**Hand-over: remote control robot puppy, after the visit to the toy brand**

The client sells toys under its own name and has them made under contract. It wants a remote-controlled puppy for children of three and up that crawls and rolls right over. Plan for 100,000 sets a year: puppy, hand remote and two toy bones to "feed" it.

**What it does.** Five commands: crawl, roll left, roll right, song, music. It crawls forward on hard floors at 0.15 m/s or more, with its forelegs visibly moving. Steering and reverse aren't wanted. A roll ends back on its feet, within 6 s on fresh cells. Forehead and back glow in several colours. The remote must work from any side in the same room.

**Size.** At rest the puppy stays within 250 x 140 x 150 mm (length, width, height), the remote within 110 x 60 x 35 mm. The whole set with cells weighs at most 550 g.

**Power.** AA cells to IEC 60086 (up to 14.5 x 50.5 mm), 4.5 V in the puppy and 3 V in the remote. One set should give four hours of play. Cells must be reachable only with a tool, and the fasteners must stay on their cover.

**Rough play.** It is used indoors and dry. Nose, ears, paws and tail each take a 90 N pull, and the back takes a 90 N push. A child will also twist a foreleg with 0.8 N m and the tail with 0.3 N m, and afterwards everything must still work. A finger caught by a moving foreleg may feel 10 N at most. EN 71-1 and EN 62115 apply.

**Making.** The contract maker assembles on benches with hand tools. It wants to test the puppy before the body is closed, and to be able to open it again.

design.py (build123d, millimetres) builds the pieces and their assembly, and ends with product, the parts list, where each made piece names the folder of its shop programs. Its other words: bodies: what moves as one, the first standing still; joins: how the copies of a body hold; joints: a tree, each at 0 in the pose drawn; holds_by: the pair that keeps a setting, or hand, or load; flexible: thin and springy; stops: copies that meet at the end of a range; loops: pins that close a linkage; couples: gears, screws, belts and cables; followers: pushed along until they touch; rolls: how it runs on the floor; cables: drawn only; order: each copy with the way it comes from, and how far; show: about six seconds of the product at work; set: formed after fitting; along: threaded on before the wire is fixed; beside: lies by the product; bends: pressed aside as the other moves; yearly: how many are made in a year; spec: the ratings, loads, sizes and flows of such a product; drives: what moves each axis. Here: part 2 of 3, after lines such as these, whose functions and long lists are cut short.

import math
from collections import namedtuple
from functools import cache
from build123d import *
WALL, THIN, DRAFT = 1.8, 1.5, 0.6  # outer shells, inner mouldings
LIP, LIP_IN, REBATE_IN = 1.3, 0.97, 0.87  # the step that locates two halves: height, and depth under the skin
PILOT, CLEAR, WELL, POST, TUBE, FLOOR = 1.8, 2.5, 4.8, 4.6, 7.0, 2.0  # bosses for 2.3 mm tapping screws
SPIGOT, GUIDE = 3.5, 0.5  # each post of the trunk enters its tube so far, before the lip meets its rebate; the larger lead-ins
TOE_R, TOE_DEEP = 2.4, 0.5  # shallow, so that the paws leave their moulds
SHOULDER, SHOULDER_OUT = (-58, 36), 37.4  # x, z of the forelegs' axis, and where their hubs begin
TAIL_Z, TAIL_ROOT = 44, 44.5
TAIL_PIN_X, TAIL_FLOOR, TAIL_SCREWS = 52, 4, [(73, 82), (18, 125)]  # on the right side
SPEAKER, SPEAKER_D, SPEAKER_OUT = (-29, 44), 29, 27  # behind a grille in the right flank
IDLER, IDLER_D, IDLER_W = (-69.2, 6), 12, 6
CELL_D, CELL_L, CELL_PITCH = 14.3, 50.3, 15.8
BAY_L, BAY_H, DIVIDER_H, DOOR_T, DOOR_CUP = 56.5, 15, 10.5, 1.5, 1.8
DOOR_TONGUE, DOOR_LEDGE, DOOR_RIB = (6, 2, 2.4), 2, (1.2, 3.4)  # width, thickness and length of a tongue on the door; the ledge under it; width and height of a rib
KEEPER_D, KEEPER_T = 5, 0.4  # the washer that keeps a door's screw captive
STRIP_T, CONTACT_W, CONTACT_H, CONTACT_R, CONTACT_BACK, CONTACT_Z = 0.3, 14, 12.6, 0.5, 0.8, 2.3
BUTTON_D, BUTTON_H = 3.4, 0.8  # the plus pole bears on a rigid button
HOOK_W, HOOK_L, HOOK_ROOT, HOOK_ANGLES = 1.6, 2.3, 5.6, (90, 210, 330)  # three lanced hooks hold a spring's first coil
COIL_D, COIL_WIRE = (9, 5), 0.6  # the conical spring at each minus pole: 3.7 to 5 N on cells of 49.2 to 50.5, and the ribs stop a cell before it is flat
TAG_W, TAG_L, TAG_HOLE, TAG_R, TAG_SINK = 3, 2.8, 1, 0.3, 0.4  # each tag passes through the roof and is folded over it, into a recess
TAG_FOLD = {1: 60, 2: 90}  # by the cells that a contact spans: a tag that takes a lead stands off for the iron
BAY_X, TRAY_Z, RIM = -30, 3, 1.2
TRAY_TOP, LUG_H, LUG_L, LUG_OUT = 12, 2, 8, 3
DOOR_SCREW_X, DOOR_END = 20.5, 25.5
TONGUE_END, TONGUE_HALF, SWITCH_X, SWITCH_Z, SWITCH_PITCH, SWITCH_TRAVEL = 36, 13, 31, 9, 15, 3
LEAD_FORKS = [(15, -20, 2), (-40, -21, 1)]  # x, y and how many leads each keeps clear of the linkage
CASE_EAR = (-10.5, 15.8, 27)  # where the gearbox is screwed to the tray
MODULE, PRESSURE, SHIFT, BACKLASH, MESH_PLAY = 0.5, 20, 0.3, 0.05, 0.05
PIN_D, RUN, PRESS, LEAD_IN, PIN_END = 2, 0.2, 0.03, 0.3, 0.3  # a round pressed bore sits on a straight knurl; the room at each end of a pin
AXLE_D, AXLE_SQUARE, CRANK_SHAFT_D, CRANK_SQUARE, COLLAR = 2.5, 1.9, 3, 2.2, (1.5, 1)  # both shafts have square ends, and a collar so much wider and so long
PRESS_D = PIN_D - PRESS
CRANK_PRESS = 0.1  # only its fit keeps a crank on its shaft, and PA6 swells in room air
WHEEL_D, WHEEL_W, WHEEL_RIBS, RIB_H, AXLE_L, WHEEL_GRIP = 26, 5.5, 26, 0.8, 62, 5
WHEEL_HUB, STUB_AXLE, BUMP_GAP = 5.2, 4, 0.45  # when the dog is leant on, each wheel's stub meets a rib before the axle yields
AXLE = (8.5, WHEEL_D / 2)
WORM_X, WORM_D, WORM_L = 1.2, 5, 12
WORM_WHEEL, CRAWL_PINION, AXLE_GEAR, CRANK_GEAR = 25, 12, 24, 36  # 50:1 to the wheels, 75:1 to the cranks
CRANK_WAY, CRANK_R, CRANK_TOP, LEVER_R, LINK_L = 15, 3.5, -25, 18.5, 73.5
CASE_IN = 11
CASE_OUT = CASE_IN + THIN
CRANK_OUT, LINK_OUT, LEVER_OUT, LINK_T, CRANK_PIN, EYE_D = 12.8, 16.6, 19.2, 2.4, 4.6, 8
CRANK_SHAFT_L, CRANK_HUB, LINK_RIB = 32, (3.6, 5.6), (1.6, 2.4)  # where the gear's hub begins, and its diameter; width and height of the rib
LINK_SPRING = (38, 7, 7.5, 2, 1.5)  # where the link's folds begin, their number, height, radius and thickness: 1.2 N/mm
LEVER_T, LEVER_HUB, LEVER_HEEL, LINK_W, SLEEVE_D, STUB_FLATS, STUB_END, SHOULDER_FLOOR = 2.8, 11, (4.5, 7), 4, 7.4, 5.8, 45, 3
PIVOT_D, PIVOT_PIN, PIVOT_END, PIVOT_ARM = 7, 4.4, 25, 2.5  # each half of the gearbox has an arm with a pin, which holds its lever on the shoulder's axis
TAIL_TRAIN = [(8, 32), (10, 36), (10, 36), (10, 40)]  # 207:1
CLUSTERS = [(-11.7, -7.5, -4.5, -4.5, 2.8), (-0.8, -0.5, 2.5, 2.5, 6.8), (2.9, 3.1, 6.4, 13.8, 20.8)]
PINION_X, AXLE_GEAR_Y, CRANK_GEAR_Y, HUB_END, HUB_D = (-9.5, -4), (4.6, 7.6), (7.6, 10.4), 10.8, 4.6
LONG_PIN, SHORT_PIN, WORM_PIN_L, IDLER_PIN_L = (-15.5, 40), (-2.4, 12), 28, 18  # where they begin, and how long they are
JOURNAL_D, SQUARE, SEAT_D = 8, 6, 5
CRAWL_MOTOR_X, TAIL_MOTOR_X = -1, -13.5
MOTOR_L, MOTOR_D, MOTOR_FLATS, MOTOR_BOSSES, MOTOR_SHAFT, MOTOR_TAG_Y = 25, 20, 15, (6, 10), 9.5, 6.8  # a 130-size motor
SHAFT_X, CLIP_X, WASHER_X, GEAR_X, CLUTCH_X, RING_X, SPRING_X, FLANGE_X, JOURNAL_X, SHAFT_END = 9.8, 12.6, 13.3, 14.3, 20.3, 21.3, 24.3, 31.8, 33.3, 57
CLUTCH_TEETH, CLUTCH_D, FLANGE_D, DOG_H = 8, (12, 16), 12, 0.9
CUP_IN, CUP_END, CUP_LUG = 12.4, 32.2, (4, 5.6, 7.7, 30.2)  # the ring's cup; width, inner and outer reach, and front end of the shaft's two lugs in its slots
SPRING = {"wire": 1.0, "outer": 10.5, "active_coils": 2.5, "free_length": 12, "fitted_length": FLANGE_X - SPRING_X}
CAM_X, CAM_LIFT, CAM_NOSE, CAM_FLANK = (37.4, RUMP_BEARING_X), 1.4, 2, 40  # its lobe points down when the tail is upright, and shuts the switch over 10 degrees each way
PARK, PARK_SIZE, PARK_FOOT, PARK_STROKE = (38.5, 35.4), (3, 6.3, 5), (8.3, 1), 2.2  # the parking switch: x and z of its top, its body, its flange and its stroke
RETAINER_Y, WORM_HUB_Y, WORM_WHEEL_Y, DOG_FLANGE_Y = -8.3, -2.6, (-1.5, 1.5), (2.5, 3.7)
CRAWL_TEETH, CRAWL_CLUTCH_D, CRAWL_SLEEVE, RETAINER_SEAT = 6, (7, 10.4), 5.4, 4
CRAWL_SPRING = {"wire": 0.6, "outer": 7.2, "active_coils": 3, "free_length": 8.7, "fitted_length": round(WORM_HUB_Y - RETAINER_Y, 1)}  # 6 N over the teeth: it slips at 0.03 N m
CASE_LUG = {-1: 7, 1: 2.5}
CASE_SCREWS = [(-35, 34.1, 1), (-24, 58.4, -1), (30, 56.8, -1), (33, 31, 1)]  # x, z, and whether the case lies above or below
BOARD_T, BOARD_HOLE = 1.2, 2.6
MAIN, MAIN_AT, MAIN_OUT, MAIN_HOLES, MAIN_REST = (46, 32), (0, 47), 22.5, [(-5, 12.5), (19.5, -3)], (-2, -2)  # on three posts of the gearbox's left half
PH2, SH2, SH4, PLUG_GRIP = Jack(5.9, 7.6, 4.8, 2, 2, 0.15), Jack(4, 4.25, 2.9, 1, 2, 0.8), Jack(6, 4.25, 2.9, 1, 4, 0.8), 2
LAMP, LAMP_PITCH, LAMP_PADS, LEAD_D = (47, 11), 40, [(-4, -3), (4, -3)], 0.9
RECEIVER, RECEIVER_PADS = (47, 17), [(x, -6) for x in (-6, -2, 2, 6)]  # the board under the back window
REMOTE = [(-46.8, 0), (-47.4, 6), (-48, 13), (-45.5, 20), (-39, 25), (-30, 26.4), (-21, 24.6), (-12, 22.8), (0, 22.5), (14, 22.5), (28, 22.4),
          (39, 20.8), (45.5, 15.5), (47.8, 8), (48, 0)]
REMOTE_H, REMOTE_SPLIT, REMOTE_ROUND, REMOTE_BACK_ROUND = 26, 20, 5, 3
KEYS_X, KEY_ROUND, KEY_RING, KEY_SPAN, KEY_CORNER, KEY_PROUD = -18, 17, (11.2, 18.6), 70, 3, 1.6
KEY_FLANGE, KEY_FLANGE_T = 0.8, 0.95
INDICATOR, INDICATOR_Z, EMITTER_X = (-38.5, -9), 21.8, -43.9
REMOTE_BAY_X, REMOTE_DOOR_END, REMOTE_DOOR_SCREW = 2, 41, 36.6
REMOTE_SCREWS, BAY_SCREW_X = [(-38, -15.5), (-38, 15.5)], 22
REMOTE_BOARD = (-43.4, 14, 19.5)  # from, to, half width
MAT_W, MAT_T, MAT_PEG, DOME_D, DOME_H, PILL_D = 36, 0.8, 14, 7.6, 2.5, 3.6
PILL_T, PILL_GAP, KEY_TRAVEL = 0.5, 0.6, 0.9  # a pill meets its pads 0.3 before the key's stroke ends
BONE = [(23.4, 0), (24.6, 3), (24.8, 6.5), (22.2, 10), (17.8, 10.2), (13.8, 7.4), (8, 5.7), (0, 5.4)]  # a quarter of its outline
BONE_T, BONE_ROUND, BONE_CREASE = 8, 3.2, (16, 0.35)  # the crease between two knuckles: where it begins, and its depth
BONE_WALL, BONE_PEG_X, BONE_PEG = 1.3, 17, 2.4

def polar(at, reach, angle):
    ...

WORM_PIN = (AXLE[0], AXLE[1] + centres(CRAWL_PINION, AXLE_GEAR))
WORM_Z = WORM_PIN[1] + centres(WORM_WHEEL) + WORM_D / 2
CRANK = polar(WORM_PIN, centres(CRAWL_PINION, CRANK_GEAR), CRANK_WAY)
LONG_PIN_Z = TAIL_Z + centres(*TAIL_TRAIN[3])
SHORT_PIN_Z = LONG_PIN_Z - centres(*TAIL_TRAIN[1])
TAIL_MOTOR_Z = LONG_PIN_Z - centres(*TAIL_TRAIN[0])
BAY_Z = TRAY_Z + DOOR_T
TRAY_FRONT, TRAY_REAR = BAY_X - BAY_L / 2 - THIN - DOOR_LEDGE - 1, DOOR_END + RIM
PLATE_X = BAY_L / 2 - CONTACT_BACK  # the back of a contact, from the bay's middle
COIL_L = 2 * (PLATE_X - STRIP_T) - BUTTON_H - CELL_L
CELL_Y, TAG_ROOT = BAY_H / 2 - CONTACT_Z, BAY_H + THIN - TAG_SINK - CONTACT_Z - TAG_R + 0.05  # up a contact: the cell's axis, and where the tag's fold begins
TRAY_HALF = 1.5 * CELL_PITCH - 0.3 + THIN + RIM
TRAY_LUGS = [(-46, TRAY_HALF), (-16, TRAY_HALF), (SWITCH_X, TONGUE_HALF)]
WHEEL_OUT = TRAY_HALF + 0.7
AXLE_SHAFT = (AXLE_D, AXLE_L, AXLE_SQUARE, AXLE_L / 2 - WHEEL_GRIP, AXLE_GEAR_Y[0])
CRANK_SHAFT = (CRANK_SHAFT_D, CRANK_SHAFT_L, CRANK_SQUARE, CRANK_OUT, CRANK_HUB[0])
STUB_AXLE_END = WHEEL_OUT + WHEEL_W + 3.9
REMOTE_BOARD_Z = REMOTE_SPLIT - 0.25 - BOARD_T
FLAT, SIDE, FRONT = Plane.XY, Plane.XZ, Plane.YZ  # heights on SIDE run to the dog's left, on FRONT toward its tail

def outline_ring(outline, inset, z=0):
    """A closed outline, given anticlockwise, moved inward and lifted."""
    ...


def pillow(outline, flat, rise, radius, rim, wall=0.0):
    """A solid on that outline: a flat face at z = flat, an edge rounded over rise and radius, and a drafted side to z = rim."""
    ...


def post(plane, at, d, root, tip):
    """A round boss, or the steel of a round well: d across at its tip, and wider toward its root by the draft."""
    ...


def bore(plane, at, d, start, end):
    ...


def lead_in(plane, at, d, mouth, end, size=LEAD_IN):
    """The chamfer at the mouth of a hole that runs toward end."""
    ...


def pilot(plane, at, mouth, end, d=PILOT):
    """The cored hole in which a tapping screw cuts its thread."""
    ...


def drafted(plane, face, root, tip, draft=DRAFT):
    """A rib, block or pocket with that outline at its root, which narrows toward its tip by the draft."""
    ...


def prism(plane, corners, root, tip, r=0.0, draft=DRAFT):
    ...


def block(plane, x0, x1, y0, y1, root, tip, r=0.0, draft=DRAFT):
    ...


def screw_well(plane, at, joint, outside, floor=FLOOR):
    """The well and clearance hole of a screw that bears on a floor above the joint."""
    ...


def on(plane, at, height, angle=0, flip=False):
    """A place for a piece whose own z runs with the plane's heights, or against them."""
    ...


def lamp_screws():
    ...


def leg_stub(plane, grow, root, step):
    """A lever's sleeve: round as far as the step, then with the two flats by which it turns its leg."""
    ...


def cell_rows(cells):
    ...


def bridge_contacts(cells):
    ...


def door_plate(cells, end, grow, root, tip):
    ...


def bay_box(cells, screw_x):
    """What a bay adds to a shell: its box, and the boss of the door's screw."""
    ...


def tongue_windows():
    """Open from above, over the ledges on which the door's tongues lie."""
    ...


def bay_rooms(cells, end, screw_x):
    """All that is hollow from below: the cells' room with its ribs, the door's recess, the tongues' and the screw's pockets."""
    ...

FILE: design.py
def door(cells, end, screw_x):
    """Two tongues hook in at one end, and a rib runs along each gap between the cells."""
    x, (wide, thick, root), (rib_w, rib_h) = -BAY_L / 2 - THIN, DOOR_TONGUE, DOOR_RIB
    tip, reach = x - DOOR_LEDGE + 0.1, PLATE_X - 2
    with BuildPart() as lid:
        add(door_plate(cells, end, -0.15, -DOOR_T, 0))
        for y in cell_rows(2):
            add(prism(SIDE, [(tip, 0), (x + root, 0), (x + root, thick), (tip + GUIDE, thick), (tip, thick - GUIDE)], y - wide / 2, y + wide / 2, draft=0))
        for _, y in bridge_contacts(cells):
            add([block(FLAT, x + THIN + 0.3, reach, y - rib_w / 2, y + rib_w / 2, 0, thick), block(FLAT, -reach, reach, y - rib_w / 2, y + rib_w / 2, 0, rib_h)])
        add(bore(FLAT, (screw_x, 0), TUBE, 0, DOOR_CUP))
        add(screw_well(FLAT, (screw_x, 0), DOOR_CUP, -DOOR_T - 1, 1.3), mode=Mode.SUBTRACT)
    return lid.part


def tag_length(cells):
    """A tag in the flat, from the plate's lower edge."""
    return TAG_ROOT + math.radians(TAG_FOLD[cells]) * (TAG_R + STRIP_T / 2) + TAG_L


def tag_end(cells, folded=True):
    """The middle of a tag's free end, with z along the tag."""
    fold = TAG_FOLD[cells] * folded
    y, z = polar(polar((TAG_ROOT, STRIP_T + TAG_R), TAG_R + STRIP_T / 2, fold - 90), TAG_L if folded else tag_length(cells) - TAG_ROOT, fold)
    return Pos(0, y, z) * Rot(fold - 90, 0, 0)


def contact(cells, folded=True):
    """A plate with a button, three hooks and a tag for each cell; as it is stamped, its tags are straight"""
    step = COIL_WIRE + STRIP_T
    root, tip = HOOK_ROOT + 0.1, HOOK_ROOT - HOOK_L + step * (math.sqrt(2) - 1)
    with BuildPart() as hook:
        with BuildSketch(SIDE):
            under = [(root + STRIP_T, 0), (root, 0), (root - step, step), (tip, step)]
            Polygon(*under, *((x, z + STRIP_T) for x, z in under[::-1]), align=None)
        extrude(amount=HOOK_W / 2, both=True)
    with BuildPart() as tag:
        with BuildSketch(FRONT):
            with BuildLine() as middle:
                heel, end = (TAG_ROOT, STRIP_T + TAG_R), tuple(tag_end(cells, folded).position)[1:]
                Line((CONTACT_H - 0.5, STRIP_T / 2), (TAG_ROOT, STRIP_T / 2) if folded else end)
                if folded:
                    Line(CenterArc(heel, TAG_R + STRIP_T / 2, -90, TAG_FOLD[cells]) @ 1, end)
            trace(middle.line, STRIP_T)
        extrude(amount=TAG_W / 2, both=True)
        if cells == 1:
            add(tag_end(cells, folded) * bore(SIDE, (0, -TAG_W / 2), TAG_HOLE, -1, 1), mode=Mode.SUBTRACT)
    button = Solid.make_cone(BUTTON_D / 2 + BUTTON_H, BUTTON_D / 2, BUTTON_H)
    poles = [(x, CELL_Y) for x in cell_rows(cells)]
    hooks = [on(FLAT, at, 0, angle) for at in poles for angle in HOOK_ANGLES]
    with BuildPart() as plate:
        with BuildSketch():
            RectangleRounded(CONTACT_W + (cells - 1) * CELL_PITCH, CONTACT_H, CONTACT_R, align=(Align.CENTER, Align.MIN))
            with Locations([place * Pos(HOOK_ROOT - HOOK_L / 2, 0) for place in hooks]):
                Rectangle(HOOK_L, HOOK_W, mode=Mode.SUBTRACT)
        extrude(amount=STRIP_T)
        add([Pos(*at, STRIP_T) * button for at in poles])
        add([Pos(*at) * button for at in poles], mode=Mode.SUBTRACT)
        add([*(place * hook.part for place in hooks), *(Pos(x, 0) * tag.part for x, _ in poles)])
    return plate.part


def make_end_contact():
    return contact(1)


def make_bridge_contact():
    return contact(2)


# ================================================================ tray: the chassis, with the dog's bay and switch
IN_TRAY = Pos(BAY_X, 0, BAY_Z)
SWITCH_SCREWS = [(SWITCH_X, way * SWITCH_PITCH / 2) for way in (-1, 1)]
CASE_EARS = [(CASE_EAR[0], way * CASE_EAR[1]) for way in (-1, 1)]


def tray_outline(front, inset=0.0):
    half = [(front, TRAY_HALF - inset), (TRAY_REAR - inset, TRAY_HALF - inset), (TRAY_REAR - inset, TONGUE_HALF - inset), (TONGUE_END - inset, TONGUE_HALF - inset)]
    return [*((x, -y) for x, y in half), *half[::-1]]


def tray_well():
    """Open from above, behind the bay: the gearbox's foot and the switch lie in it."""
    return prism(FLAT, tray_outline(BAY_X + BAY_L / 2 + THIN, THIN), TRAY_TOP + 0.1, BAY_Z + 1.3, r=0.6)


def tray_pockets():
    """They core out the tray's front, between and beside the tongues' windows."""
    x, inner, outer = BAY_X - BAY_L / 2 - THIN, *(CELL_PITCH / 2 + way * (DOOR_TONGUE[0] / 2 + THIN) for way in (-1, 1))
    return [block(FLAT, x - DOOR_LEDGE, x + 0.1, *span, TRAY_TOP + 0.1, BAY_Z + 1.3) for span in ((-inner, inner), (outer, TRAY_HALF - 2), (2 - TRAY_HALF, -outer))]


def tray_lug(x, out, way):
    """Its tip is chamfered, to find the gap between two ribs of the trunk."""
    low, tip = TRAY_TOP - LUG_H, out + LUG_OUT
    outline = [(out - 1, low), (tip - 2 * GUIDE, low), (tip, low + GUIDE), (tip, TRAY_TOP - GUIDE), (tip - 2 * GUIDE, TRAY_TOP), (out - 1, TRAY_TOP)]
    return prism(FRONT, [(way * y, z) for y, z in outline], x - LUG_L / 2 + 0.6, x + LUG_L / 2 - 0.6, draft=0)


def switch_pocket():
    return block(FLAT, TRAY_REAR + 0.8, TONGUE_END - 1.7, -5.2, 5.2, BAY_Z + 2, BAY_Z, draft=0)


def make_tray():
    with BuildPart() as tray:
        add(prism(FLAT, tray_outline(TRAY_FRONT), TRAY_TOP - LUG_H, TRAY_Z, r=1.5))
        add(prism(FLAT, tray_outline(TRAY_FRONT), TRAY_TOP - LUG_H, TRAY_TOP, r=1.5, draft=0))
        add([tray_lug(x, out, way) for x, out in TRAY_LUGS for way in (-1, 1)])
        add([tray_well(), switch_pocket(), *tray_pockets()], mode=Mode.SUBTRACT)
        add([IN_TRAY * solid for solid in bay_box(3, DOOR_SCREW_X - BAY_X)])
        roof = BAY_Z + BAY_H + THIN
        add([*(post(FLAT, at, POST, roof - 1, CASE_EAR[2]) for at in CASE_EARS), *(post(FLAT, at, POST, BAY_Z, SWITCH_Z) for at in SWITCH_SCREWS)])
        add(block(FLAT, CRAWL_MOTOR_X - MOTOR_L + 1, CRAWL_MOTOR_X - MOTOR_L + 2.5, -4, 4, roof, case_pockets()[0][2] - THIN, draft=0))  # the gearbox's nose lies on this pad
        for (x, y, leads), floor in zip(LEAD_FORKS, (BAY_Z + 1.3, roof)):
            half = leads * LEAD_D / 2 + 0.05
            add([block(FLAT, x - 1.2, x + 1.2, y + way * half, y + way * (half + 1.3), floor - 0.1, floor + 3, r=0.4) for way in (-1, 1)])
        add([IN_TRAY * room for room in (bay_rooms(3, DOOR_END - BAY_X, DOOR_SCREW_X - BAY_X), *tongue_windows())], mode=Mode.SUBTRACT)
        add([*(pilot(FLAT, at, CASE_EAR[2], roof - 0.5) for at in CASE_EARS), *(pilot(FLAT, at, SWITCH_Z, TRAY_Z + 0.9) for at in SWITCH_SCREWS)], mode=Mode.SUBTRACT)
        add(block(FLAT, AXLE[0] - 4.8, AXLE[0] + 4.8, -CASE_OUT - 0.3, CASE_OUT + 0.3, BAY_Z - 1, BAY_Z + 2, draft=0), mode=Mode.SUBTRACT)
        add(block(FLAT, AXLE[0] - 3.2, AXLE[0] + 3.2, -30, 30, TRAY_TOP - LUG_H, TRAY_TOP + 1, draft=0), mode=Mode.SUBTRACT)
        add(block(FLAT, SWITCH_X - 1.7, SWITCH_X + 1.7, -1.9 - SWITCH_TRAVEL / 2, 1.9 + SWITCH_TRAVEL / 2, TRAY_Z - 1, BAY_Z + 1, draft=0), mode=Mode.SUBTRACT)
    return tray.part


def make_battery_door():
    return door(3, DOOR_END - BAY_X, DOOR_SCREW_X - BAY_X)


def make_switch_cap():
    """Its origin lies on the tray's floor"""
    with BuildPart() as cap:
        add([block(FLAT, -2.7, 2.7, -3.4, 3.4, 0.1, SWITCH_Z - BAY_Z - 0.2, r=0.5), block(FLAT, -1.5, 1.5, -1.5, 1.5, 0.1, -2.3, r=0.4, draft=0)])
        add(block(FLAT, -1.55, 1.55, -1.55, 1.55, 5, 1.4, draft=0), mode=Mode.SUBTRACT)
    return cap.part


# ================================================================ gears and wheels
def gear_face(teeth, shift=0.0, tooth_on_x=False):
    """An involute outline with a gap, or a tooth, on +x. A shifted pinion has its tips shortened, and its wheel has them lengthened."""
    pitch, pressure = MODULE * teeth / 2, math.radians(PRESSURE)
    base, tip, root = pitch * math.cos(pressure), pitch + MODULE * (1 + shift) - 0.1 * (shift > 0) + 0.05 * (shift < 0), pitch - MODULE * (1.25 - shift)
    involute = lambda r: math.tan(math.acos(base / r)) - math.acos(base / r)
    half = lambda r: math.degrees((MODULE * (math.pi / 2 + 2 * shift * math.tan(pressure)) - BACKLASH) / (2 * pitch) + involute(pitch) - involute(max(r, base)))
    foot = max(root, base)
    with BuildSketch() as outline:
        with BuildLine():
            for k in range(teeth):
                middle = 360 * (k + 0.5 * (not tooth_on_x)) / teeth
                flank = lambda r, way, at=middle: polar((0, 0), r, at + way * half(r))
                for way in (-1, 1):
                    ThreePointArc(flank(foot, way), flank((foot + tip) / 2, way), flank(tip, way))
                    if root < base:
                        Line(flank(root, way), flank(foot, way))
                Line(flank(tip, -1), flank(tip, 1))
                Line(flank(root, 1), flank(root, -1, middle + 360 / teeth))
        make_face()
    return outline.sketch


def toothed(teeth, shift, start, end, tooth_on_x=False):
    return extrude(Pos(0, 0, start) * gear_face(teeth, shift, tooth_on_x), end - start, dir=(0, 0, 1), mode=Mode.PRIVATE)


def running_bore(start, end):
    """Cored from both ends, and narrowest where the two pins meet."""
    return [post(FLAT, (0, 0), PIN_D + 0.12, mouth, (start + end) / 2) for mouth in (start - 0.5, end + 0.5)]


def cluster(index, wheel, pinion):
    start, wheel_from, wheel_to, pinion_from, end = CLUSTERS[index]
    with BuildPart() as gear:
        add([toothed(wheel, -SHIFT, wheel_from, wheel_to), toothed(pinion, SHIFT, pinion_from, end, tooth_on_x=True)])
        add(post(FLAT, (0, 0), HUB_D, wheel_from, start))
        if pinion_from > wheel_to:
            add(post(FLAT, (0, 0), MODULE * (pinion + 2.4), wheel_to, pinion_from))
        add(running_bore(start, end), mode=Mode.SUBTRACT)
    return gear.part


def make_first_gear():
    return cluster(0, TAIL_TRAIN[0][1], TAIL_TRAIN[1][0])


def make_second_gear():
    return cluster(1, TAIL_TRAIN[1][1], TAIL_TRAIN[2][0])


def make_third_gear():
    return cluster(2, TAIL_TRAIN[2][1], TAIL_TRAIN[3][0])


def clutch_teeth(count, ring_d, face, play=0.0):
    """Radial ridges with flanks of 45 degrees, which stand down from that face."""
    inner, outer = ring_d
    with BuildPart() as teeth:
        with BuildSketch(*(Plane(Rot(0, 0, 360 * k / count) * FRONT.offset(inner / 2 - 10 * play).location) for k in range(count))):
            Polygon((-0.5 - play, face - DOG_H - play), (0.5 + play, face - DOG_H - play), (0.5 + DOG_H + 2 * play, face), (-0.5 - DOG_H - 2 * play, face), align=None)
        extrude(amount=(outer - inner) / 2 - 0.3 + 30 * play)
    return teeth.part


def make_worm_wheel():
    """Loose on the crawl pinion's sleeve. A forced wheel lifts it over the pinion's dogs."""
    start, end = WORM_WHEEL_Y
    with BuildPart() as wheel:
        add([toothed(WORM_WHEEL, 0, start, end), post(FLAT, (0, 0), CRAWL_SPRING["outer"] + 0.8, start, WORM_HUB_Y)])
        add(bore(FLAT, (0, 0), CRAWL_CLUTCH_D[1], end, DOG_FLANGE_Y[0]) - bore(FLAT, (0, 0), CRAWL_CLUTCH_D[0], end, DOG_FLANGE_Y[0]))
        add([clutch_teeth(CRAWL_TEETH, CRAWL_CLUTCH_D, DOG_FLANGE_Y[0], 0.02), post(FLAT, (0, 0), CRAWL_SLEEVE + 0.3, DOG_FLANGE_Y[0], WORM_HUB_Y)], mode=Mode.SUBTRACT)
    return wheel.part


def make_crawl_pinion():
    front, back = DOG_FLANGE_Y
    with BuildPart() as pinion:
        add([toothed(CRAWL_PINION, SHIFT, back, HUB_END), bore(FLAT, (0, 0), CRAWL_CLUTCH_D[1], front, back), clutch_teeth(CRAWL_TEETH, CRAWL_CLUTCH_D, front)])
        add([post(FLAT, (0, 0), CRAWL_SLEEVE, front, RETAINER_Y), bore(FLAT, (0, 0), RETAINER_SEAT, -HUB_END, RETAINER_Y)])  # the retainer is pushed on to the shoulder
        add(running_bore(-HUB_END, HUB_END), mode=Mode.SUBTRACT)
    return pinion.part


def coil(spring):
    with BuildPart() as tube:
        with BuildSketch():
            Circle(spring["outer"] / 2)
            Circle(spring["outer"] / 2 - spring["wire"], mode=Mode.SUBTRACT)
        extrude(amount=spring["fitted_length"])
    return tube.part


def make_crawl_spring():
    return coil(CRAWL_SPRING)


def make_motor_pinion():
    with BuildPart() as pinion:
        add(toothed(TAIL_TRAIN[0][0], SHIFT, *PINION_X, tooth_on_x=True))
        add([bore(FLAT, (0, 0), PRESS_D, *PINION_X), lead_in(FLAT, (0, 0), PRESS_D, *PINION_X, 0.2)], mode=Mode.SUBTRACT)
    return pinion.part


def worm_bore():
    return bore(FLAT, (0, 0), PRESS_D, 0, CRAWL_MOTOR_X + MOTOR_SHAFT - WORM_X + 0.3).fuse(lead_in(FLAT, (0, 0), PRESS_D, 0, 1))


def make_worm():
    """Right-handed, one start; a crest lies on +x over the worm wheel's middle."""
    lead, pitch, slope = math.pi * MODULE, WORM_D / 2, math.tan(math.radians(PRESSURE))
    first = (AXLE[0] - WORM_X + lead / 2) % lead - 2 * lead
    gap = lambda r: lead / 4 + BACKLASH / 2 + (r - pitch) * slope
    root, top = pitch - 1.25 * MODULE, pitch + MODULE + 0.05
    with BuildPart() as groove:
        with BuildSketch(SIDE):
            Polygon((root, -gap(root)), (top, -gap(top)), (top, gap(top)), (root, gap(root)), align=None)
        sweep(path=Edge.make_helix(lead, lead, pitch), is_frenet=True)
    with BuildPart() as worm:
        Cylinder(pitch + MODULE, WORM_L, rotation=(0, 0, 90), align=(Align.CENTER, Align.CENTER, Align.MIN))
        for turn in range(int(WORM_L / lead) + 3):
            add(Pos(0, 0, first + turn * lead) * groove.part, mode=Mode.SUBTRACT)
        add(worm_bore(), mode=Mode.SUBTRACT)
    return worm.part


def pressed_bore(d, mouth, end):
    return bore(FLAT, (0, 0), d - PRESS, mouth, end).fuse(lead_in(FLAT, (0, 0), d - PRESS, mouth, end))


def square_socket(side, mouth, end, press=PRESS):
    """A press fit for a shaft's square end."""
    half = (side - press) / 2
    return block(FLAT, -half, half, -half, half, mouth, end, draft=0).fuse(block(FLAT, -half - 0.15, half + 0.15, -half - 0.15, half + 0.15, mouth, mouth + 0.4, draft=25))


def make_axle_gear():
    with BuildPart() as gear:
        add([toothed(AXLE_GEAR, -SHIFT, *AXLE_GEAR_Y, tooth_on_x=True), post(FLAT, (0, 0), WHEEL_HUB, AXLE_GEAR_Y[1], HUB_END)])
        add(pressed_bore(AXLE_D, AXLE_GEAR_Y[0], HUB_END), mode=Mode.SUBTRACT)
    return gear.part


def wire_shaft(d, length, side, shoulder, collar):
    """Square from each shoulder to its end; the gear is pressed against the collar."""
    # The knurl under the gear is rolled but not drawn
    with BuildPart() as shaft:
        Cylinder(d / 2, length)
        chamfer(shaft.edges().filter_by(GeomType.CIRCLE), (d - side) / 2 + 0.15)
        add(bore(FLAT, (0, 0), 2 * d, -shoulder, shoulder) + block(FLAT, -side / 2, side / 2, -side / 2, side / 2, -length, length, draft=0), mode=Mode.INTERSECT)
        add(bore(FLAT, (0, 0), d + COLLAR[0], collar - COLLAR[1], collar))
    return shaft.part


def make_axle():
    return wire_shaft(*AXLE_SHAFT)


def make_wheel():
    """Its origin lies on the dog's middle plane. Pressed home, it stops on the axle's end, with its hub clear of the gearbox."""
    outer, grip = WHEEL_OUT + WHEEL_W, AXLE_L / 2 - WHEEL_GRIP + 0.3
    with BuildPart() as wheel:
        with BuildSketch(FLAT.offset(WHEEL_OUT)):
            Circle(WHEEL_D / 2 - RIB_H)
            with PolarLocations(WHEEL_D / 2 - RIB_H, WHEEL_RIBS):
                Ellipse(RIB_H, 0.95)
        extrude(amount=WHEEL_W)
        add(post(FLAT, (0, 0), WHEEL_D - 5, WHEEL_OUT, outer - 1.8), mode=Mode.SUBTRACT)
        add([post(FLAT, (0, 0), WHEEL_HUB, outer - 1.8, CRANK_OUT), post(FLAT, (0, 0), STUB_AXLE, outer, STUB_AXLE_END)])
        add([post(FLAT, (0, 0), AXLE_D + RUN, CRANK_OUT, grip), square_socket(AXLE_SQUARE, grip, AXLE_L / 2)], mode=Mode.SUBTRACT)
        add(lead_in(FLAT, (0, 0), AXLE_D + RUN + 0.2, CRANK_OUT, grip), mode=Mode.SUBTRACT)
    return wheel.part


def make_idler():
    with BuildPart() as idler:
        Cylinder(IDLER_D / 2, IDLER_W)
        fillet(idler.edges().filter_by(GeomType.CIRCLE), 0.8)
        for way in (-1, 1):
            add(post(FLAT, (0, 0), IDLER_D - 3.4, way * 4, way * 1.2) - post(FLAT, (0, 0), HUB_D, 0, way * 5), mode=Mode.SUBTRACT)
        add(running_bore(-IDLER_W / 2, IDLER_W / 2), mode=Mode.SUBTRACT)
    return idler.part


# ================================================================ cranks, links and levers of the forelegs
def make_crank_shaft():
    return wire_shaft(*CRANK_SHAFT)


def make_crank_gear():
    start, d = CRANK_HUB
    with BuildPart() as gear:
        add([toothed(CRANK_GEAR, -SHIFT, *CRANK_GEAR_Y), post(FLAT, (0, 0), d, CRANK_GEAR_Y[0], start), post(FLAT, (0, 0), d, CRANK_GEAR_Y[1], HUB_END)])
        add(pressed_bore(CRANK_SHAFT_D, start, HUB_END), mode=Mode.SUBTRACT)
    return gear.part


def arm(length, hub_d, eye_d, start, end):
    with BuildPart() as web:
        with BuildSketch(FLAT.offset(start)):
            Circle(hub_d / 2)
            with Locations((length, 0)):
                Circle(eye_d / 2)
            flare = 90 - math.degrees(math.asin((hub_d - eye_d) / 2 / length))
            Polygon(polar((0, 0), hub_d / 2, -flare), polar((length, 0), eye_d / 2, -flare), polar((length, 0), eye_d / 2, flare), polar((0, 0), hub_d / 2, flare), align=None)
        extrude(amount=end - start)
    return web.part


def make_crank():
    """The shaft's squares set the two a quarter turn apart, and its shoulders stop them clear of the gearbox."""
    with BuildPart() as crank:
        add([arm(CRANK_R, 6.6, 6.4, CRANK_OUT, LINK_OUT - 0.2), bore(FLAT, (CRANK_R, 0), CRANK_PIN, LINK_OUT - 0.2, LEVER_OUT)])
        add([square_socket(CRANK_SQUARE, CRANK_OUT, LINK_OUT - 0.2, CRANK_PRESS), pilot(FLAT, (CRANK_R, 0), LEVER_OUT, CRANK_OUT - 0.1)], mode=Mode.SUBTRACT)
    return crank.part


def make_link():
    """Its folds are a spring: a finger between paw and ear or cheek gets 7 N at most, also at the crank's dead centres.
    A leg that is forced against its stops stretches it by 7, with 47 MPa, or bows it aside."""
    start, folds, high, r, thick = LINK_SPRING
    end, top, foot = start + 2 * r * folds, LINK_OUT + LINK_T, LINK_OUT - LINK_RIB[1]
    with BuildSketch() as spring:
        with BuildLine() as middle:
            last = (start, -LINK_W / 2 - 0.25)
            for k in range(folds):
                x, y = start + 2 * r * k, (-1) ** k * (high - r)
                Line(last, (x, y))
                last = ThreePointArc((x, y), (x + r, (-1) ** k * high), (x + 2 * r, y)) @ 1
            Line(last, (end, (-1) ** folds * (LINK_W / 2 + 0.25)))
        trace(middle.line, thick)
    with BuildPart() as link:
        with BuildSketch(FLAT.offset(LINK_OUT)) as outline:
            Rectangle(LINK_L, LINK_W, align=(Align.MIN, Align.CENTER))
            with Locations((0, 0), (LINK_L, 0)):
                Circle(EYE_D / 2)
            fillet(outline.vertices().filter_by(lambda v: abs(v.Y) > 1), 3)
            with Locations((0, 0), (LINK_L, 0)):
                Circle(CRANK_PIN / 2 + 0.1, mode=Mode.SUBTRACT)
            with Locations(((start + end) / 2, 0)):
                Rectangle(end - start, EYE_D, mode=Mode.SUBTRACT)
        extrude(amount=LINK_T)
        add([drafted(FLAT, spring.face(), top, foot), block(FLAT, 9, start + 0.6, -LINK_RIB[0] / 2, LINK_RIB[0] / 2, LINK_OUT, foot, r=0.6)])
    return link.part


def make_lever():
    """Its sleeve lies in the leg's journal. Arm and heel bear on the trunk's boss when the leg is pulled."""
    top = LEVER_OUT + LEVER_T
    with BuildPart() as lever:
        add([arm(LEVER_R, LEVER_HUB, EYE_D, LEVER_OUT, top), Rot(0, 0, 180) * arm(LEVER_HEEL[0], LEVER_HUB, LEVER_HEEL[1], LEVER_OUT, top)])
        add([bore(FLAT, (LEVER_R, 0), CRANK_PIN, LINK_OUT - 0.2, LEVER_OUT), leg_stub(FLAT, 0, top, SHOULDER_OUT)])
        chamfer(lever.faces().sort_by(Axis.Z)[-1].edges(), GUIDE)
        add([post(FLAT, (0, 0), WELL, LEVER_OUT, SHOULDER_OUT - 2), pilot(FLAT, (0, 0), STUB_END, SHOULDER_OUT - 2.5)], mode=Mode.SUBTRACT)
        add([pilot(FLAT, (LEVER_R, 0), LINK_OUT - 0.2, top + 0.2), lead_in(FLAT, (0, 0), WELL + 0.3, LEVER_OUT, top)], mode=Mode.SUBTRACT)
    return lever.part


# ================================================================ tail shaft and its slipping clutch; their own z runs along the dog's x
def drive_square(start, end):
    return block(FLAT, -SQUARE / 2, SQUARE / 2, -SQUARE / 2, SQUARE / 2, start, end, draft=0) & bore(FLAT, (0, 0), JOURNAL_D, start, end)


def parking_cam():
    """A round collar with one narrow lobe on -x."""
    nose = (CAM_NOSE / 2 - FLANGE_D / 2 - CAM_LIFT, 0)
    with BuildPart() as cam:
        with BuildSketch(FLAT.offset(CAM_X[0])):
            Circle(FLANGE_D / 2)
            with Locations(nose):
                Circle(CAM_NOSE / 2)
            flank = [polar(nose, CAM_NOSE / 2, 180 - CAM_FLANK), polar(polar(nose, CAM_NOSE / 2, 180 - CAM_FLANK), 4, 90 - CAM_FLANK)]
            Polygon(*((x, -y) for x, y in flank), *flank[::-1], align=None)
        extrude(amount=CAM_X[1] - CAM_X[0])
    return cam.part


def make_clutch_gear():
    with BuildPart() as gear:
        add([toothed(TAIL_TRAIN[3][1], -SHIFT, GEAR_X, CLUTCH_X), bore(FLAT, (0, 0), CLUTCH_D[1], CLUTCH_X, RING_X) - bore(FLAT, (0, 0), CLUTCH_D[0], CLUTCH_X, RING_X)])
        add(clutch_teeth(CLUTCH_TEETH, CLUTCH_D, RING_X, 0.02), mode=Mode.SUBTRACT)
        add(post(FLAT, (0, 0), 15, GEAR_X - 1, CLUTCH_X - 2.2) - post(FLAT, (0, 0), 9, CLUTCH_X, GEAR_X - 2), mode=Mode.SUBTRACT)
        add([post(FLAT, (0, 0), SEAT_D + 0.15, mouth, (GEAR_X + CLUTCH_X) / 2) for mouth in (GEAR_X - 1, RING_X)], mode=Mode.SUBTRACT)
    return gear.part


def make_clutch_ring():
    """A cup round the spring. It turns the shaft by two lugs far from the axis, where their friction can't keep it from lifting over the teeth."""
    wide, _, _, front = CUP_LUG
    with BuildPart() as ring:
        add([post(FLAT, (0, 0), CLUTCH_D[1] - 0.2, RING_X, CUP_END), clutch_teeth(CLUTCH_TEETH, CLUTCH_D, RING_X)])
        add([post(FLAT, (0, 0), CUP_IN, CUP_END + 1, SPRING_X), bore(FLAT, (0, 0), JOURNAL_D + RUN, RING_X, SPRING_X), lead_in(FLAT, (0, 0), JOURNAL_D + RUN, SPRING_X, RING_X)], mode=Mode.SUBTRACT)
        add(block(FLAT, -10, 10, -wide / 2 - 0.12, wide / 2 + 0.12, CUP_END + 0.1, front - DOG_H - 0.3), mode=Mode.SUBTRACT)
    return ring.part


def make_clutch_spring():
    return coil(SPRING)


def make_tail_shaft():
    """Moulded lying down, and cored from both sides between ribs."""
    with BuildPart() as shaft:
        add([bore(FLAT, (0, 0), SEAT_D, SHAFT_X, CLUTCH_X + 0.2), bore(FLAT, (0, 0), JOURNAL_D, CLUTCH_X + 0.2, TAIL_ROOT), bore(FLAT, (0, 0), FLANGE_D, FLANGE_X, JOURNAL_X),
             drive_square(TAIL_ROOT, SHAFT_END), parking_cam()])
        wide, inner, outer, front = CUP_LUG
        lug = [(0, FLANGE_X), (inner, FLANGE_X), (inner, front), (outer, front), (outer, JOURNAL_X), (0, JOURNAL_X)]
        add([prism(SIDE, [(way * x, z) for x, z in lug], -wide / 2, wide / 2, draft=0) for way in (-1, 1)])
        chamfer([edge for end in (0, -1) for edge in shaft.faces().sort_by(Axis.Z)[end].edges()], LEAD_IN)
        add(bore(FLAT, (0, 0), 8, CLIP_X - 0.05, WASHER_X) - bore(FLAT, (0, 0), 4, CLIP_X - 1, WASHER_X + 1), mode=Mode.SUBTRACT)  # the groove for DIN 6799 - 4
        ribs = [WASHER_X + 0.5, CLUTCH_X + 0.9, FLANGE_X - 5, FLANGE_X + 0.75, CAM_X[0] + 0.75, CAM_X[1] - 0.75, TAIL_ROOT - 1, TAIL_PIN_X - 2.3]
        add([block(SIDE, -0.8, 0.8, a + 0.75, b - 0.75, way * 7, way * 0.8, r=0.4) for a, b in zip(ribs, ribs[1:]) if b - a > 3 for way in (-1, 1)], mode=Mode.SUBTRACT)
        add([post(SIDE, (0, TAIL_PIN_X), CLEAR, way * 5, 0) for way in (-1, 1)], mode=Mode.SUBTRACT)
    return shaft.part


# ================================================================ gearbox: its shafts along x lie in the split
def case_pockets():
    """x and z of the rooms: both motors, the stages of the tail's train, the worm, the clutch gear, its ring and its spring."""
    motor = lambda x, z0, z1: (x - MOTOR_L - 0.2, x + 0.2, z0, z1)
    top, gallery = LONG_PIN_Z + 10, LONG_PIN_Z - 3.7
    return [motor(CRAWL_MOTOR_X, WORM_Z - 7.65, WORM_Z + 7.85), motor(TAIL_MOTOR_X, TAIL_MOTOR_Z - 8.2, TAIL_MOTOR_Z + 7.7),
            (CLUSTERS[0][0] - 0.2, PINION_X[1] + 0.4, TAIL_MOTOR_Z - 6.3, top), (CLUSTERS[0][0] - 0.2, CLUSTERS[2][-1] + 0.3, gallery, top),
            (CLUSTERS[1][0] - 0.2, CLUSTERS[1][-1] + 0.2, SHORT_PIN_Z - 10, top), (SHAFT_X - 0.9, SHAFT_X + 0.7, WORM_Z + 5.9, top),
            (WORM_X - 0.6, WORM_X + WORM_L + 1.2, WORM_Z - 4.85, WORM_Z + 4.35), (CLIP_X - 0.2, CLUSTERS[2][-1] + 0.3, WORM_Z - 2, top),
            (CLUTCH_X, SPRING_X + 1.3, WORM_Z, TAIL_Z), (CLUTCH_X, JOURNAL_X + 0.2, TAIL_Z - 8.85, TAIL_Z + 8.85)]


def case_solid(grow, root, tip):
    with BuildSketch() as outline:
        for x0, x1, z0, z1 in case_pockets():
            with Locations(((x0 + x1) / 2, (z0 + z1) / 2)):
                if grow < THIN:
                    Rectangle(x1 - x0 + 2 * grow, z1 - z0 + 2 * grow)
                else:
                    RectangleRounded(x1 - x0 + 2 * grow, z1 - z0 + 2 * grow, grow)
        for at, teeth in ((AXLE, AXLE_GEAR), (WORM_PIN, WORM_WHEEL), (CRANK, CRANK_GEAR)):
            with Locations(at):
                Circle(MODULE * teeth / 2 + 0.9 + grow)
        with Locations(polar(AXLE, MODULE * AXLE_GEAR / 2 + 0.9, 36)):  # it blunts the wall between the axle's and the cranks' gear
            Circle(2 + grow)
    return drafted(SIDE, outline.face(), root, tip)


def half_seat(z, d, start, end):
    """A seat along x in the split, with a lead-in along both its edges."""
    mouth = [(0.1, z - d / 2 - LEAD_IN - 0.1), (0.1, z + d / 2 + LEAD_IN + 0.1), (-LEAD_IN - 0.2, z + d / 2 - 0.2), (-LEAD_IN - 0.2, z - d / 2 + 0.2)]
    return bore(FRONT, (0, z), d, start, end).fuse(prism(FRONT, mouth, start, end, draft=0))


def case_seats():
    """Half of each seat along x: motors, pins and tail shaft, the slots for the motors' tags, and the parking switch's pocket."""
    seats = [*(half_seat(z, PIN_D + 0.05, pin[0] - PIN_END, sum(pin) + PIN_END) for z, pin in ((LONG_PIN_Z, LONG_PIN), (SHORT_PIN_Z, SHORT_PIN))),
             half_seat(TAIL_Z, SEAT_D + 0.2, SHAFT_X, GEAR_X), half_seat(TAIL_Z, JOURNAL_D + 0.2, JOURNAL_X, JOURNAL_X + 3)]
    for x, z in ((CRAWL_MOTOR_X, WORM_Z), (TAIL_MOTOR_X, TAIL_MOTOR_Z)):
        rear = x - MOTOR_L
        seats += [half_seat(z, MOTOR_BOSSES[0] + 0.05, x, x + 2), half_seat(z, MOTOR_BOSSES[1] + 0.05, rear - 2.2, rear),
                  block(SIDE, rear - 2.2, rear + 1, z - 0.9, z + 0.9, -1, MOTOR_TAG_Y + 1.4)]
    (x, top), (thick, wide, high), (span, foot) = PARK, PARK_SIZE, PARK_FOOT
    half, floor = thick / 2 + 0.1, top - high - 0.1
    return seats + [block(SIDE, x - half, x + half, floor, top + 1, -1, wide / 2 + 0.1), block(SIDE, x - half, x + half, floor, floor + foot + 0.3, -1, span / 2 + 0.15),
                    block(SIDE, x - 0.7, x + 0.7, floor - 3, floor + 0.5, -1, 2.4)]


def on_main(x, y):
    return (MAIN_AT[0] + x, MAIN_AT[1] + y)


def pivot_room():
    return post(SIDE, SHOULDER, PIVOT_D - 2 * THIN, -1, LEVER_OUT - 0.2 - THIN)

def case_half(side):
    x, y, z = CASE_EAR
    lug, (front, *_, rear) = CASE_LUG[side], CASE_SCREWS
    with BuildPart() as case:
        add(case_solid(THIN, 0, CASE_OUT))
        add([block(SIDE, a, b, LONG_PIN_Z - 4, LONG_PIN_Z + 2.5, 0, 2.6, draft=0) for a, b in ((LONG_PIN[0] - 1.7, CLUSTERS[0][0]), (CLUTCH_X, sum(LONG_PIN) + 1.7))])
        add([block(SIDE, sx - 2.5, sx + 2.5, sz - way * 2.5, sz + way * 3.6, 0, lug, r=1.5) for sx, sz, way in CASE_SCREWS])
        add(block(SIDE, rear[0] - 6, rear[0], rear[1] - 2.4, rear[1] + 3.4, 0, lug))
        add(prism(SIDE, [(SHOULDER[0], SHOULDER[1] - 3), (front[0], front[1] - 2.3), (front[0], front[1] + 4), (SHOULDER[0], SHOULDER[1] + 3)], 0, PIVOT_ARM))
        add([post(SIDE, SHOULDER, PIVOT_D, 0, LEVER_OUT - 0.2), post(SIDE, SHOULDER, PIVOT_PIN, LEVER_OUT - 0.2, PIVOT_END)])
        chamfer(case.faces().sort_by(Axis.Y)[0].edges(), GUIDE)
        add(pivot_room(), mode=Mode.SUBTRACT)
        if side < 0:
            add([post(SIDE, on_main(*at), POST, CASE_OUT - 1, MAIN_OUT) for at in (*MAIN_HOLES, MAIN_REST)])
            add([pilot(SIDE, on_main(*at), MAIN_OUT, CASE_OUT + 1) for at in (*MAIN_HOLES, MAIN_REST)], mode=Mode.SUBTRACT)
        add([post(SIDE, WORM_PIN, POST, CASE_OUT - 1, WORM_PIN_L / 2 + PIN_END + 1.2), block(SIDE, x - 4, x + 4, z - 0.02, z + 2.1, CASE_OUT - 1, y + 2.8)])
        add([block(SIDE, PARK[0] - 2.9, PARK[0] + 2.9, PARK[1] - PARK_SIZE[2] - 1.4, PARK[1], 0, PARK_FOOT[0] / 2 + 1.4, r=0.6),
             block(SIDE, PARK[0] - 4.5, PARK[0] - 2, PARK[1] - 4.5, PARK[1] - 0.5, 0, 2.2)])  # the parking switch's cradle, on the rear lug
        add(case_solid(0, -0.5, CASE_IN), mode=Mode.SUBTRACT)
        add(case_seats(), mode=Mode.SUBTRACT)
        for at, d, end in ((AXLE, AXLE_D + RUN, CASE_OUT), (CRANK, CRANK_SHAFT_D + RUN, CASE_OUT), (WORM_PIN, PIN_D + 0.05, WORM_PIN_L / 2 + PIN_END)):
            add([bore(SIDE, at, d, CASE_IN, end), lead_in(SIDE, at, d, CASE_IN, end)], mode=Mode.SUBTRACT)
        add([bore(FLAT, (x, -y), CLEAR, z - 1, z + 3), block(FLAT, x - CLEAR / 2, x + CLEAR / 2, -y, -y - 4, z - 1, z + 3, draft=0)], mode=Mode.SUBTRACT)
        add([pilot(SIDE, at, 0, lug + 0.1) if side < 0 else bore(SIDE, at, CLEAR, 0, lug) for *at, _ in CASE_SCREWS], mode=Mode.SUBTRACT)
        if side > 0:
            mirror(about=SIDE, mode=Mode.REPLACE)
    return case.part


def make_left_case():
    return case_half(-1)


def make_right_case():
    return case_half(1)


# ================================================================ remote; its own origin lies under its middle
REMOTE_OUTLINE = [*((x, -y) for x, y in REMOTE), *REMOTE[-2:0:-1]]
IN_REMOTE = Pos(REMOTE_BAY_X, 0, DOOR_T)
REMOTE_DOOR = (2, REMOTE_DOOR_END - REMOTE_BAY_X, REMOTE_DOOR_SCREW - REMOTE_BAY_X)
BAY_ROOF = DOOR_T + BAY_H + THIN
MAT_Z = REMOTE_BOARD_Z + BOARD_T
KEY_ANGLES = [45 + 90 * k for k in range(4)]
DOMES = [(0, 0), *(polar((0, 0), sum(KEY_RING) / 2, angle) for angle in KEY_ANGLES)]
MAT_PEGS = [(way * MAT_PEG, 0) for way in (-1, 1)]


@cache
def remote_back_body(wall=0.0):
    return pillow(REMOTE_OUTLINE, 0, REMOTE_BACK_ROUND, REMOTE_BACK_ROUND, REMOTE_SPLIT + (wall > 0) * 2, wall)


@cache
def remote_face_body(wall=0.0):
    return pillow(REMOTE_OUTLINE, REMOTE_H, REMOTE_ROUND, REMOTE_ROUND, REMOTE_SPLIT - (wall > 0), wall)


def remote_step(inset):
    return Solid.extrude(Face(outline_ring(REMOTE_OUTLINE, inset, REMOTE_SPLIT)), (0, 0, 1))


def emitter_hole():
    return bore(FRONT, (0, REMOTE_SPLIT), 3.15, EMITTER_X - 6, EMITTER_X)


def remote_wells():
    return [hole for at in REMOTE_SCREWS for hole in screw_well(FLAT, at, REMOTE_BOARD_Z, -1)]


def make_remote_back():
    with BuildPart() as back:
        add([remote_back_body(), remote_step(LIP_IN)])
        add(remote_back_body(WALL), mode=Mode.SUBTRACT)
        add(IN_REMOTE * door_plate(2, REMOTE_DOOR[1], RIM, -0.3, 1.3))
        add([IN_REMOTE * solid for solid in bay_box(2, REMOTE_DOOR[2])])
        add([post(FLAT, at, TUBE, 1, REMOTE_BOARD_Z) for at in REMOTE_SCREWS])
        add([block(FLAT, x - 0.6, x + 0.6, -13, 13, BAY_ROOF, REMOTE_BOARD_Z, draft=0) for x in (KEYS_X - 2, KEYS_X + 8, KEYS_X + 22)])  # they carry the board under the keys
        add([IN_REMOTE * room for room in (bay_rooms(*REMOTE_DOOR), *tongue_windows())], mode=Mode.SUBTRACT)
        add([*remote_wells(), *screw_well(FLAT, (BAY_SCREW_X, 0), BAY_ROOF, DOOR_T, THIN)], mode=Mode.SUBTRACT)
        add([emitter_hole(), block(FLAT, EMITTER_X - 6, EMITTER_X, -1.6, 1.6, REMOTE_SPLIT, REMOTE_SPLIT + 2, draft=0)], mode=Mode.SUBTRACT)
    return back.part


def key_face(grow, angle=None):
    """The round key, or one of the four curved ones round it."""
    with BuildSketch() as outline:
        if angle is None:
            Circle(KEY_ROUND / 2 + grow)
        else:
            with BuildLine():
                inner, outer = (CenterArc((0, 0), r, angle - KEY_SPAN / 2, KEY_SPAN) for r in KEY_RING)
                Line(inner @ 0, outer @ 0)
                Line(inner @ 1, outer @ 1)
            make_face()
            fillet(outline.vertices(), KEY_CORNER)
            if grow:
                offset(amount=grow)
    return outline.sketch


def key_prism(grow, angle, start, end):
    return drafted(FLAT, key_face(grow, angle).face(), start, end)


def make_remote_face():
    with BuildPart() as face:
        add(remote_face_body())
        add([remote_face_body(WALL), remote_step(REBATE_IN)], mode=Mode.SUBTRACT)
        posts = [*((at, MAT_Z) for at in REMOTE_SCREWS), ((BAY_SCREW_X, 0), BAY_ROOF)]
        add([post(FLAT, at, POST, REMOTE_H - 1.2, foot) for at, foot in posts])
        add([pilot(FLAT, at, foot, REMOTE_H - 0.95) for at, foot in posts], mode=Mode.SUBTRACT)
        add([Pos(KEYS_X, 0) * key_prism(0.2, angle, REMOTE_H - 3, REMOTE_H + 1) for angle in (None, *KEY_ANGLES)], mode=Mode.SUBTRACT)
        add([emitter_hole(), bore(FLAT, INDICATOR, 3.2, REMOTE_H - 3, REMOTE_H + 1)], mode=Mode.SUBTRACT)
    return face.part


def make_remote_door():
    return door(*REMOTE_DOOR)


def key(angle, dome, feet):
    """Its stem presses a dome, and its two feet end the stroke on the mat"""
    under = REMOTE_H - WALL
    with BuildPart() as cap:
        add(key_prism(0, angle, under, REMOTE_H + KEY_PROUD))
        fillet(cap.faces().sort_by(Axis.Z)[-1].edges(), 0.9)
        add(key_prism(KEY_FLANGE, angle, under - KEY_FLANGE_T, under))
        add(key_prism(-1.1, angle, under - 1, REMOTE_H), mode=Mode.SUBTRACT)
        add([post(FLAT, dome, 2.6, REMOTE_H, MAT_Z + MAT_T + DOME_H), *(post(FLAT, at, 1.8, REMOTE_H, MAT_Z + MAT_T + KEY_TRAVEL) for at in feet)])
    return cap.part


def make_round_key():
    return key(None, DOMES[0], [(0, -5), (0, 5)])


def make_curved_key():
    return key(KEY_ANGLES[0], DOMES[1], [polar((0, 0), sum(KEY_RING) / 2, KEY_ANGLES[0] + way * 20) for way in (-1, 1)])


def make_key_mat():
    """Each dome is a key's spring, and is moulded on to a carbon pill, which bridges its pads"""
    top, foot = MAT_T + DOME_H, DOME_D / 2
    with BuildPart() as dome:
        with BuildSketch(SIDE):
            Polygon((0, PILL_GAP + PILL_T), (PILL_D / 2, PILL_GAP + PILL_T), (PILL_D / 2, top - 1.2), (PILL_D / 2 + 0.5, top - 1.2), (foot - 0.5, MAT_T - 0.2), (foot - 0.5, 0), (foot, 0),
                    (foot + 0.1, MAT_T), (PILL_D / 2 + 0.8, top - 0.7), (PILL_D / 2 + 0.7, top), (0, top), align=None)
        revolve(axis=Axis.Z)
    with BuildPart() as mat:
        with BuildSketch():
            RectangleRounded(MAT_W, MAT_W, 7)
            with Locations(DOMES):
                Circle(foot - 0.2, mode=Mode.SUBTRACT)
        extrude(amount=MAT_T)
        with Locations(DOMES):
            add(dome.part)
        add([bore(FLAT, at, 2, -BOARD_T, 0) for at in MAT_PEGS])
    return mat.part


# ================================================================ bone: two equal halves, each with a peg and a socket
BONE_HALF = [*BONE, *((-x, y) for x, y in BONE[-2::-1])]
BONE_OUTLINE = [*BONE_HALF, *((x, -y) for x, y in BONE_HALF[-2:0:-1])]


def bone_body(wall=0.0):
    return pillow(BONE_OUTLINE, BONE_T / 2, BONE_ROUND, BONE_ROUND, -(wall > 0), wall)


def bone_crease():
    """It runs over the end, between the two knuckles, and fades out both ways."""
    (start, deep), heel = BONE_CREASE, (BONE[0][0] - BONE_ROUND, BONE_T / 2 - BONE_ROUND)
    with BuildPart() as groove:
        with BuildLine(SIDE) as line:
            Spline((start, BONE_T / 2 + TOE_R + 0.1), *(polar(heel, BONE_ROUND + TOE_R - deep, angle) for angle in (90, 60, 35)), polar(heel, BONE_ROUND + TOE_R + 0.4, 5))
        with BuildSketch(Plane(line.line @ 0, x_dir=(0, 1, 0), z_dir=line.line % 0)):
            Circle(TOE_R)
        sweep()
    return groove.part


def make_bone_half():
    with BuildPart() as half:
        add(bone_body())
        add([Rot(0, 0, turn) * bone_crease() for turn in (0, 180)], mode=Mode.SUBTRACT)
        add(bone_body(BONE_WALL), mode=Mode.SUBTRACT)
        add([bore(FLAT, (BONE_PEG_X, 0), BONE_PEG - 0.1, -2.2, BONE_T / 2 - 1), bore(FLAT, (-BONE_PEG_X, 0), POST, 0, BONE_T / 2 - 1)])
        add(bore(FLAT, (-BONE_PEG_X, 0), BONE_PEG, 0, BONE_T / 2 - BONE_WALL), mode=Mode.SUBTRACT)
    return half.part


# ================================================================ bare boards
INDICATOR_LEADS = [(INDICATOR[0], INDICATOR[1] + way * 1.27) for way in (-1, 1)]
REMOTE_HOLES = [*((at, BOARD_HOLE) for at in REMOTE_SCREWS), *(((KEYS_X + x, y), 2.1) for x, y in MAT_PEGS)]


def board(middle, size, r, holes):
    with BuildPart() as bare:
        with BuildSketch():
            with Locations(middle):
                RectangleRounded(*size, r)
            for at, d in holes:
                with Locations(at):
                    Circle(d / 2, mode=Mode.SUBTRACT)
        extrude(amount=BOARD_T)
    return bare.part


def make_main_board():
    return board((0, 0), MAIN, 2, [(at, BOARD_HOLE) for at in MAIN_HOLES])


def make_lamp_board():
    return board((0, 0), LAMP, 4, [((x, 0), BOARD_HOLE) for x in lamp_screws()])


def make_receiver_board():
    return board((0, 0), RECEIVER, 4, [((x, 0), BOARD_HOLE) for x in lamp_screws()])


def make_remote_board():
    start, end, half = REMOTE_BOARD
    return board(((start + end) / 2, 0), (end - start, 2 * half), 4, [*REMOTE_HOLES, *((at, 0.9) for at in INDICATOR_LEADS)])


# ================================================================ bought parts
def turned(*profile):
    with BuildPart() as round_part:
        with BuildSketch(SIDE):
            Polygon(*profile, align=None)
        revolve(axis=Axis.Z)
    return round_part.part


@cache
def screw(length, washer=False):
    head = [(3.25, 0), (3.25, 0.6), (2.1, 0.6)] if washer else [(2.2, 0)]
    with BuildPart() as tapping:
        add(turned((0, -length), (0.25, -length), (1.15, 1.84 - length), (1.15, 0), *head, (head[-1][0], 1.1), (1.45, 1.9), (0, 1.9)))
        with BuildSketch(FLAT.offset(1.9)):
            Rectangle(2.3, 0.5)
            Rectangle(0.5, 2.3)
        extrude(amount=-0.9, mode=Mode.SUBTRACT)
    return tapping.part


def dowel(length):
    return turned((0, 0), (0.8, 0), (1, 0.2), (1, length - 0.2), (0.8, length), (0, length))


def cell():
    r = CELL_D / 2
    return turned((0, 0), (r - 0.4, 0), (r, 0.5), (r, 48.6), (r - 0.4, 49.1), (2.55, 49.1), (2.55, CELL_L), (0, CELL_L))


def cell_spring():
    """As fitted. Its coils are drawn as one cone on the first coil"""
    (foot, tip), second = (d / 2 for d in COIL_D), COIL_D[0] / 2 - 1.5 * COIL_WIRE
    return turned((second - COIL_WIRE, 0), (foot, 0), (foot, COIL_WIRE), (second, COIL_WIRE), (tip, COIL_L), (tip - COIL_WIRE, COIL_L), (second - COIL_WIRE, COIL_WIRE))


def pill():
    return bore(FLAT, (0, 0), PILL_D, PILL_GAP, PILL_GAP + PILL_T)


def plug_nose(jack, tight=0.0):
    """The part of a plug that lies in its socket, with its key. The origin is the middle of the mouth's foot, and the plug leaves along y."""
    half = (jack.wide + tight) / 2 - 0.5
    return block(FLAT, -half, half, 1.2 - jack.deep, 0, 0.5, jack.high - 0.5, draft=0) + block(FLAT, -0.4, 0.4, 2 - jack.deep, 0, 1, jack.high, draft=0)


def socket(jack):
    """Its pins are left off"""
    return block(FLAT, -jack.wide / 2, jack.wide / 2, -jack.deep, 0, 0, jack.high, draft=0) - plug_nose(jack)


def plug(jack):
    return plug_nose(jack, PRESS) + block(FLAT, -jack.wide / 2, jack.wide / 2, 0, PLUG_GRIP, 0.3, jack.high, draft=0)


def washer():
    return turned((2.65, 0), (5, 0), (5, 1), (2.65, 1))


def keeper():
    return turned((PILOT / 2, 0), (KEEPER_D / 2, 0), (KEEPER_D / 2, KEEPER_T), (PILOT / 2, KEEPER_T))


def e_clip():
    with BuildPart() as clip:
        with BuildSketch():
            Circle(4.5)
            Circle(2, mode=Mode.SUBTRACT)
            Polygon((0, -1.67), (2, -1.67), (5, -2), (5, 2), (2, 1.67), (0, 1.67), align=None, mode=Mode.SUBTRACT)
        extrude(amount=0.7)
    return clip.part


def retainer():
    """Its claws are drawn as one cone"""
    r = RETAINER_SEAT / 2 - 0.02
    return turned((r, -1.3), (r + 0.15, -1.3), (2.65, -0.2), (5.75, -0.2), (5.75, 0), (2.5, 0), (r, -1))


def led():
    with BuildPart() as lamp:
        add(turned((0, 0), (1.9, 0), (1.9, 1), (1.5, 1), (1.5, 5.16), (0, 5.16)))
        fillet(lamp.faces().sort_by(Axis.Z)[-1].edges(), 1.4)
        with Locations((-1.27, 0, -2), (1.27, 0, -2)):
            Box(0.5, 0.5, 4)
    return lamp.part


def motor_can():
    """With two solder tags behind."""
    with BuildPart() as can:
        with BuildSketch():
            Circle(MOTOR_D / 2)
            Rectangle(MOTOR_D, MOTOR_FLATS, mode=Mode.INTERSECT)
        extrude(amount=-MOTOR_L)
        chamfer(can.edges().filter_by(Plane.XY), 0.5)
        add([bore(FLAT, (0, 0), MOTOR_BOSSES[0], 0, 1.6), bore(FLAT, (0, 0), MOTOR_BOSSES[1], -MOTOR_L - 2, -MOTOR_L)])
        with Locations([(way * MOTOR_TAG_Y, 0, -MOTOR_L - 1.6) for way in (-1, 1)]):
            Box(1.6, 0.4, 3.2)
        add(bore(FLAT, (0, 0), PIN_D + 0.06, -MOTOR_L + 0.9, 2), mode=Mode.SUBTRACT)
    return can.part


def motor_shaft():
    return bore(FLAT, (0, 0), PIN_D, -MOTOR_L + 1, MOTOR_SHAFT)


def parking_switch():
    """Its origin lies on its top, with a flange and two solder tags below."""
    thick, _, high = PARK_SIZE
    with BuildPart() as frame:
        Box(*PARK_SIZE, align=(Align.CENTER, Align.CENTER, Align.MAX))
        with Locations((0, 0, -high)):
            Box(thick, *PARK_FOOT, align=(Align.CENTER, Align.CENTER, Align.MIN))
        with Locations((0, -1.6, -high), (0, 1.6, -high)):
            Box(0.3, 0.8, 3, align=(Align.CENTER, Align.CENTER, Align.MAX))
        add(bore(FLAT, (0, 0), 1.7, -4.4, 0), mode=Mode.SUBTRACT)
    return frame.part


def parking_plunger():
    """Its origin lies on its tip."""
    with BuildPart() as plunger:
        Cylinder(0.8, 4.3, align=(Align.CENTER, Align.CENTER, Align.MAX))
        fillet(plunger.faces().sort_by(Axis.Z)[-1].edges(), 0.7)
    return plunger.part


def speaker():
    r = SPEAKER_D / 2
    return turned((0, -2.5), (7, -2.5), (7, 0), (r, 0), (r, 2.5), (r - 1.5, 2.5), (4, 1.2), (0, 1.9))
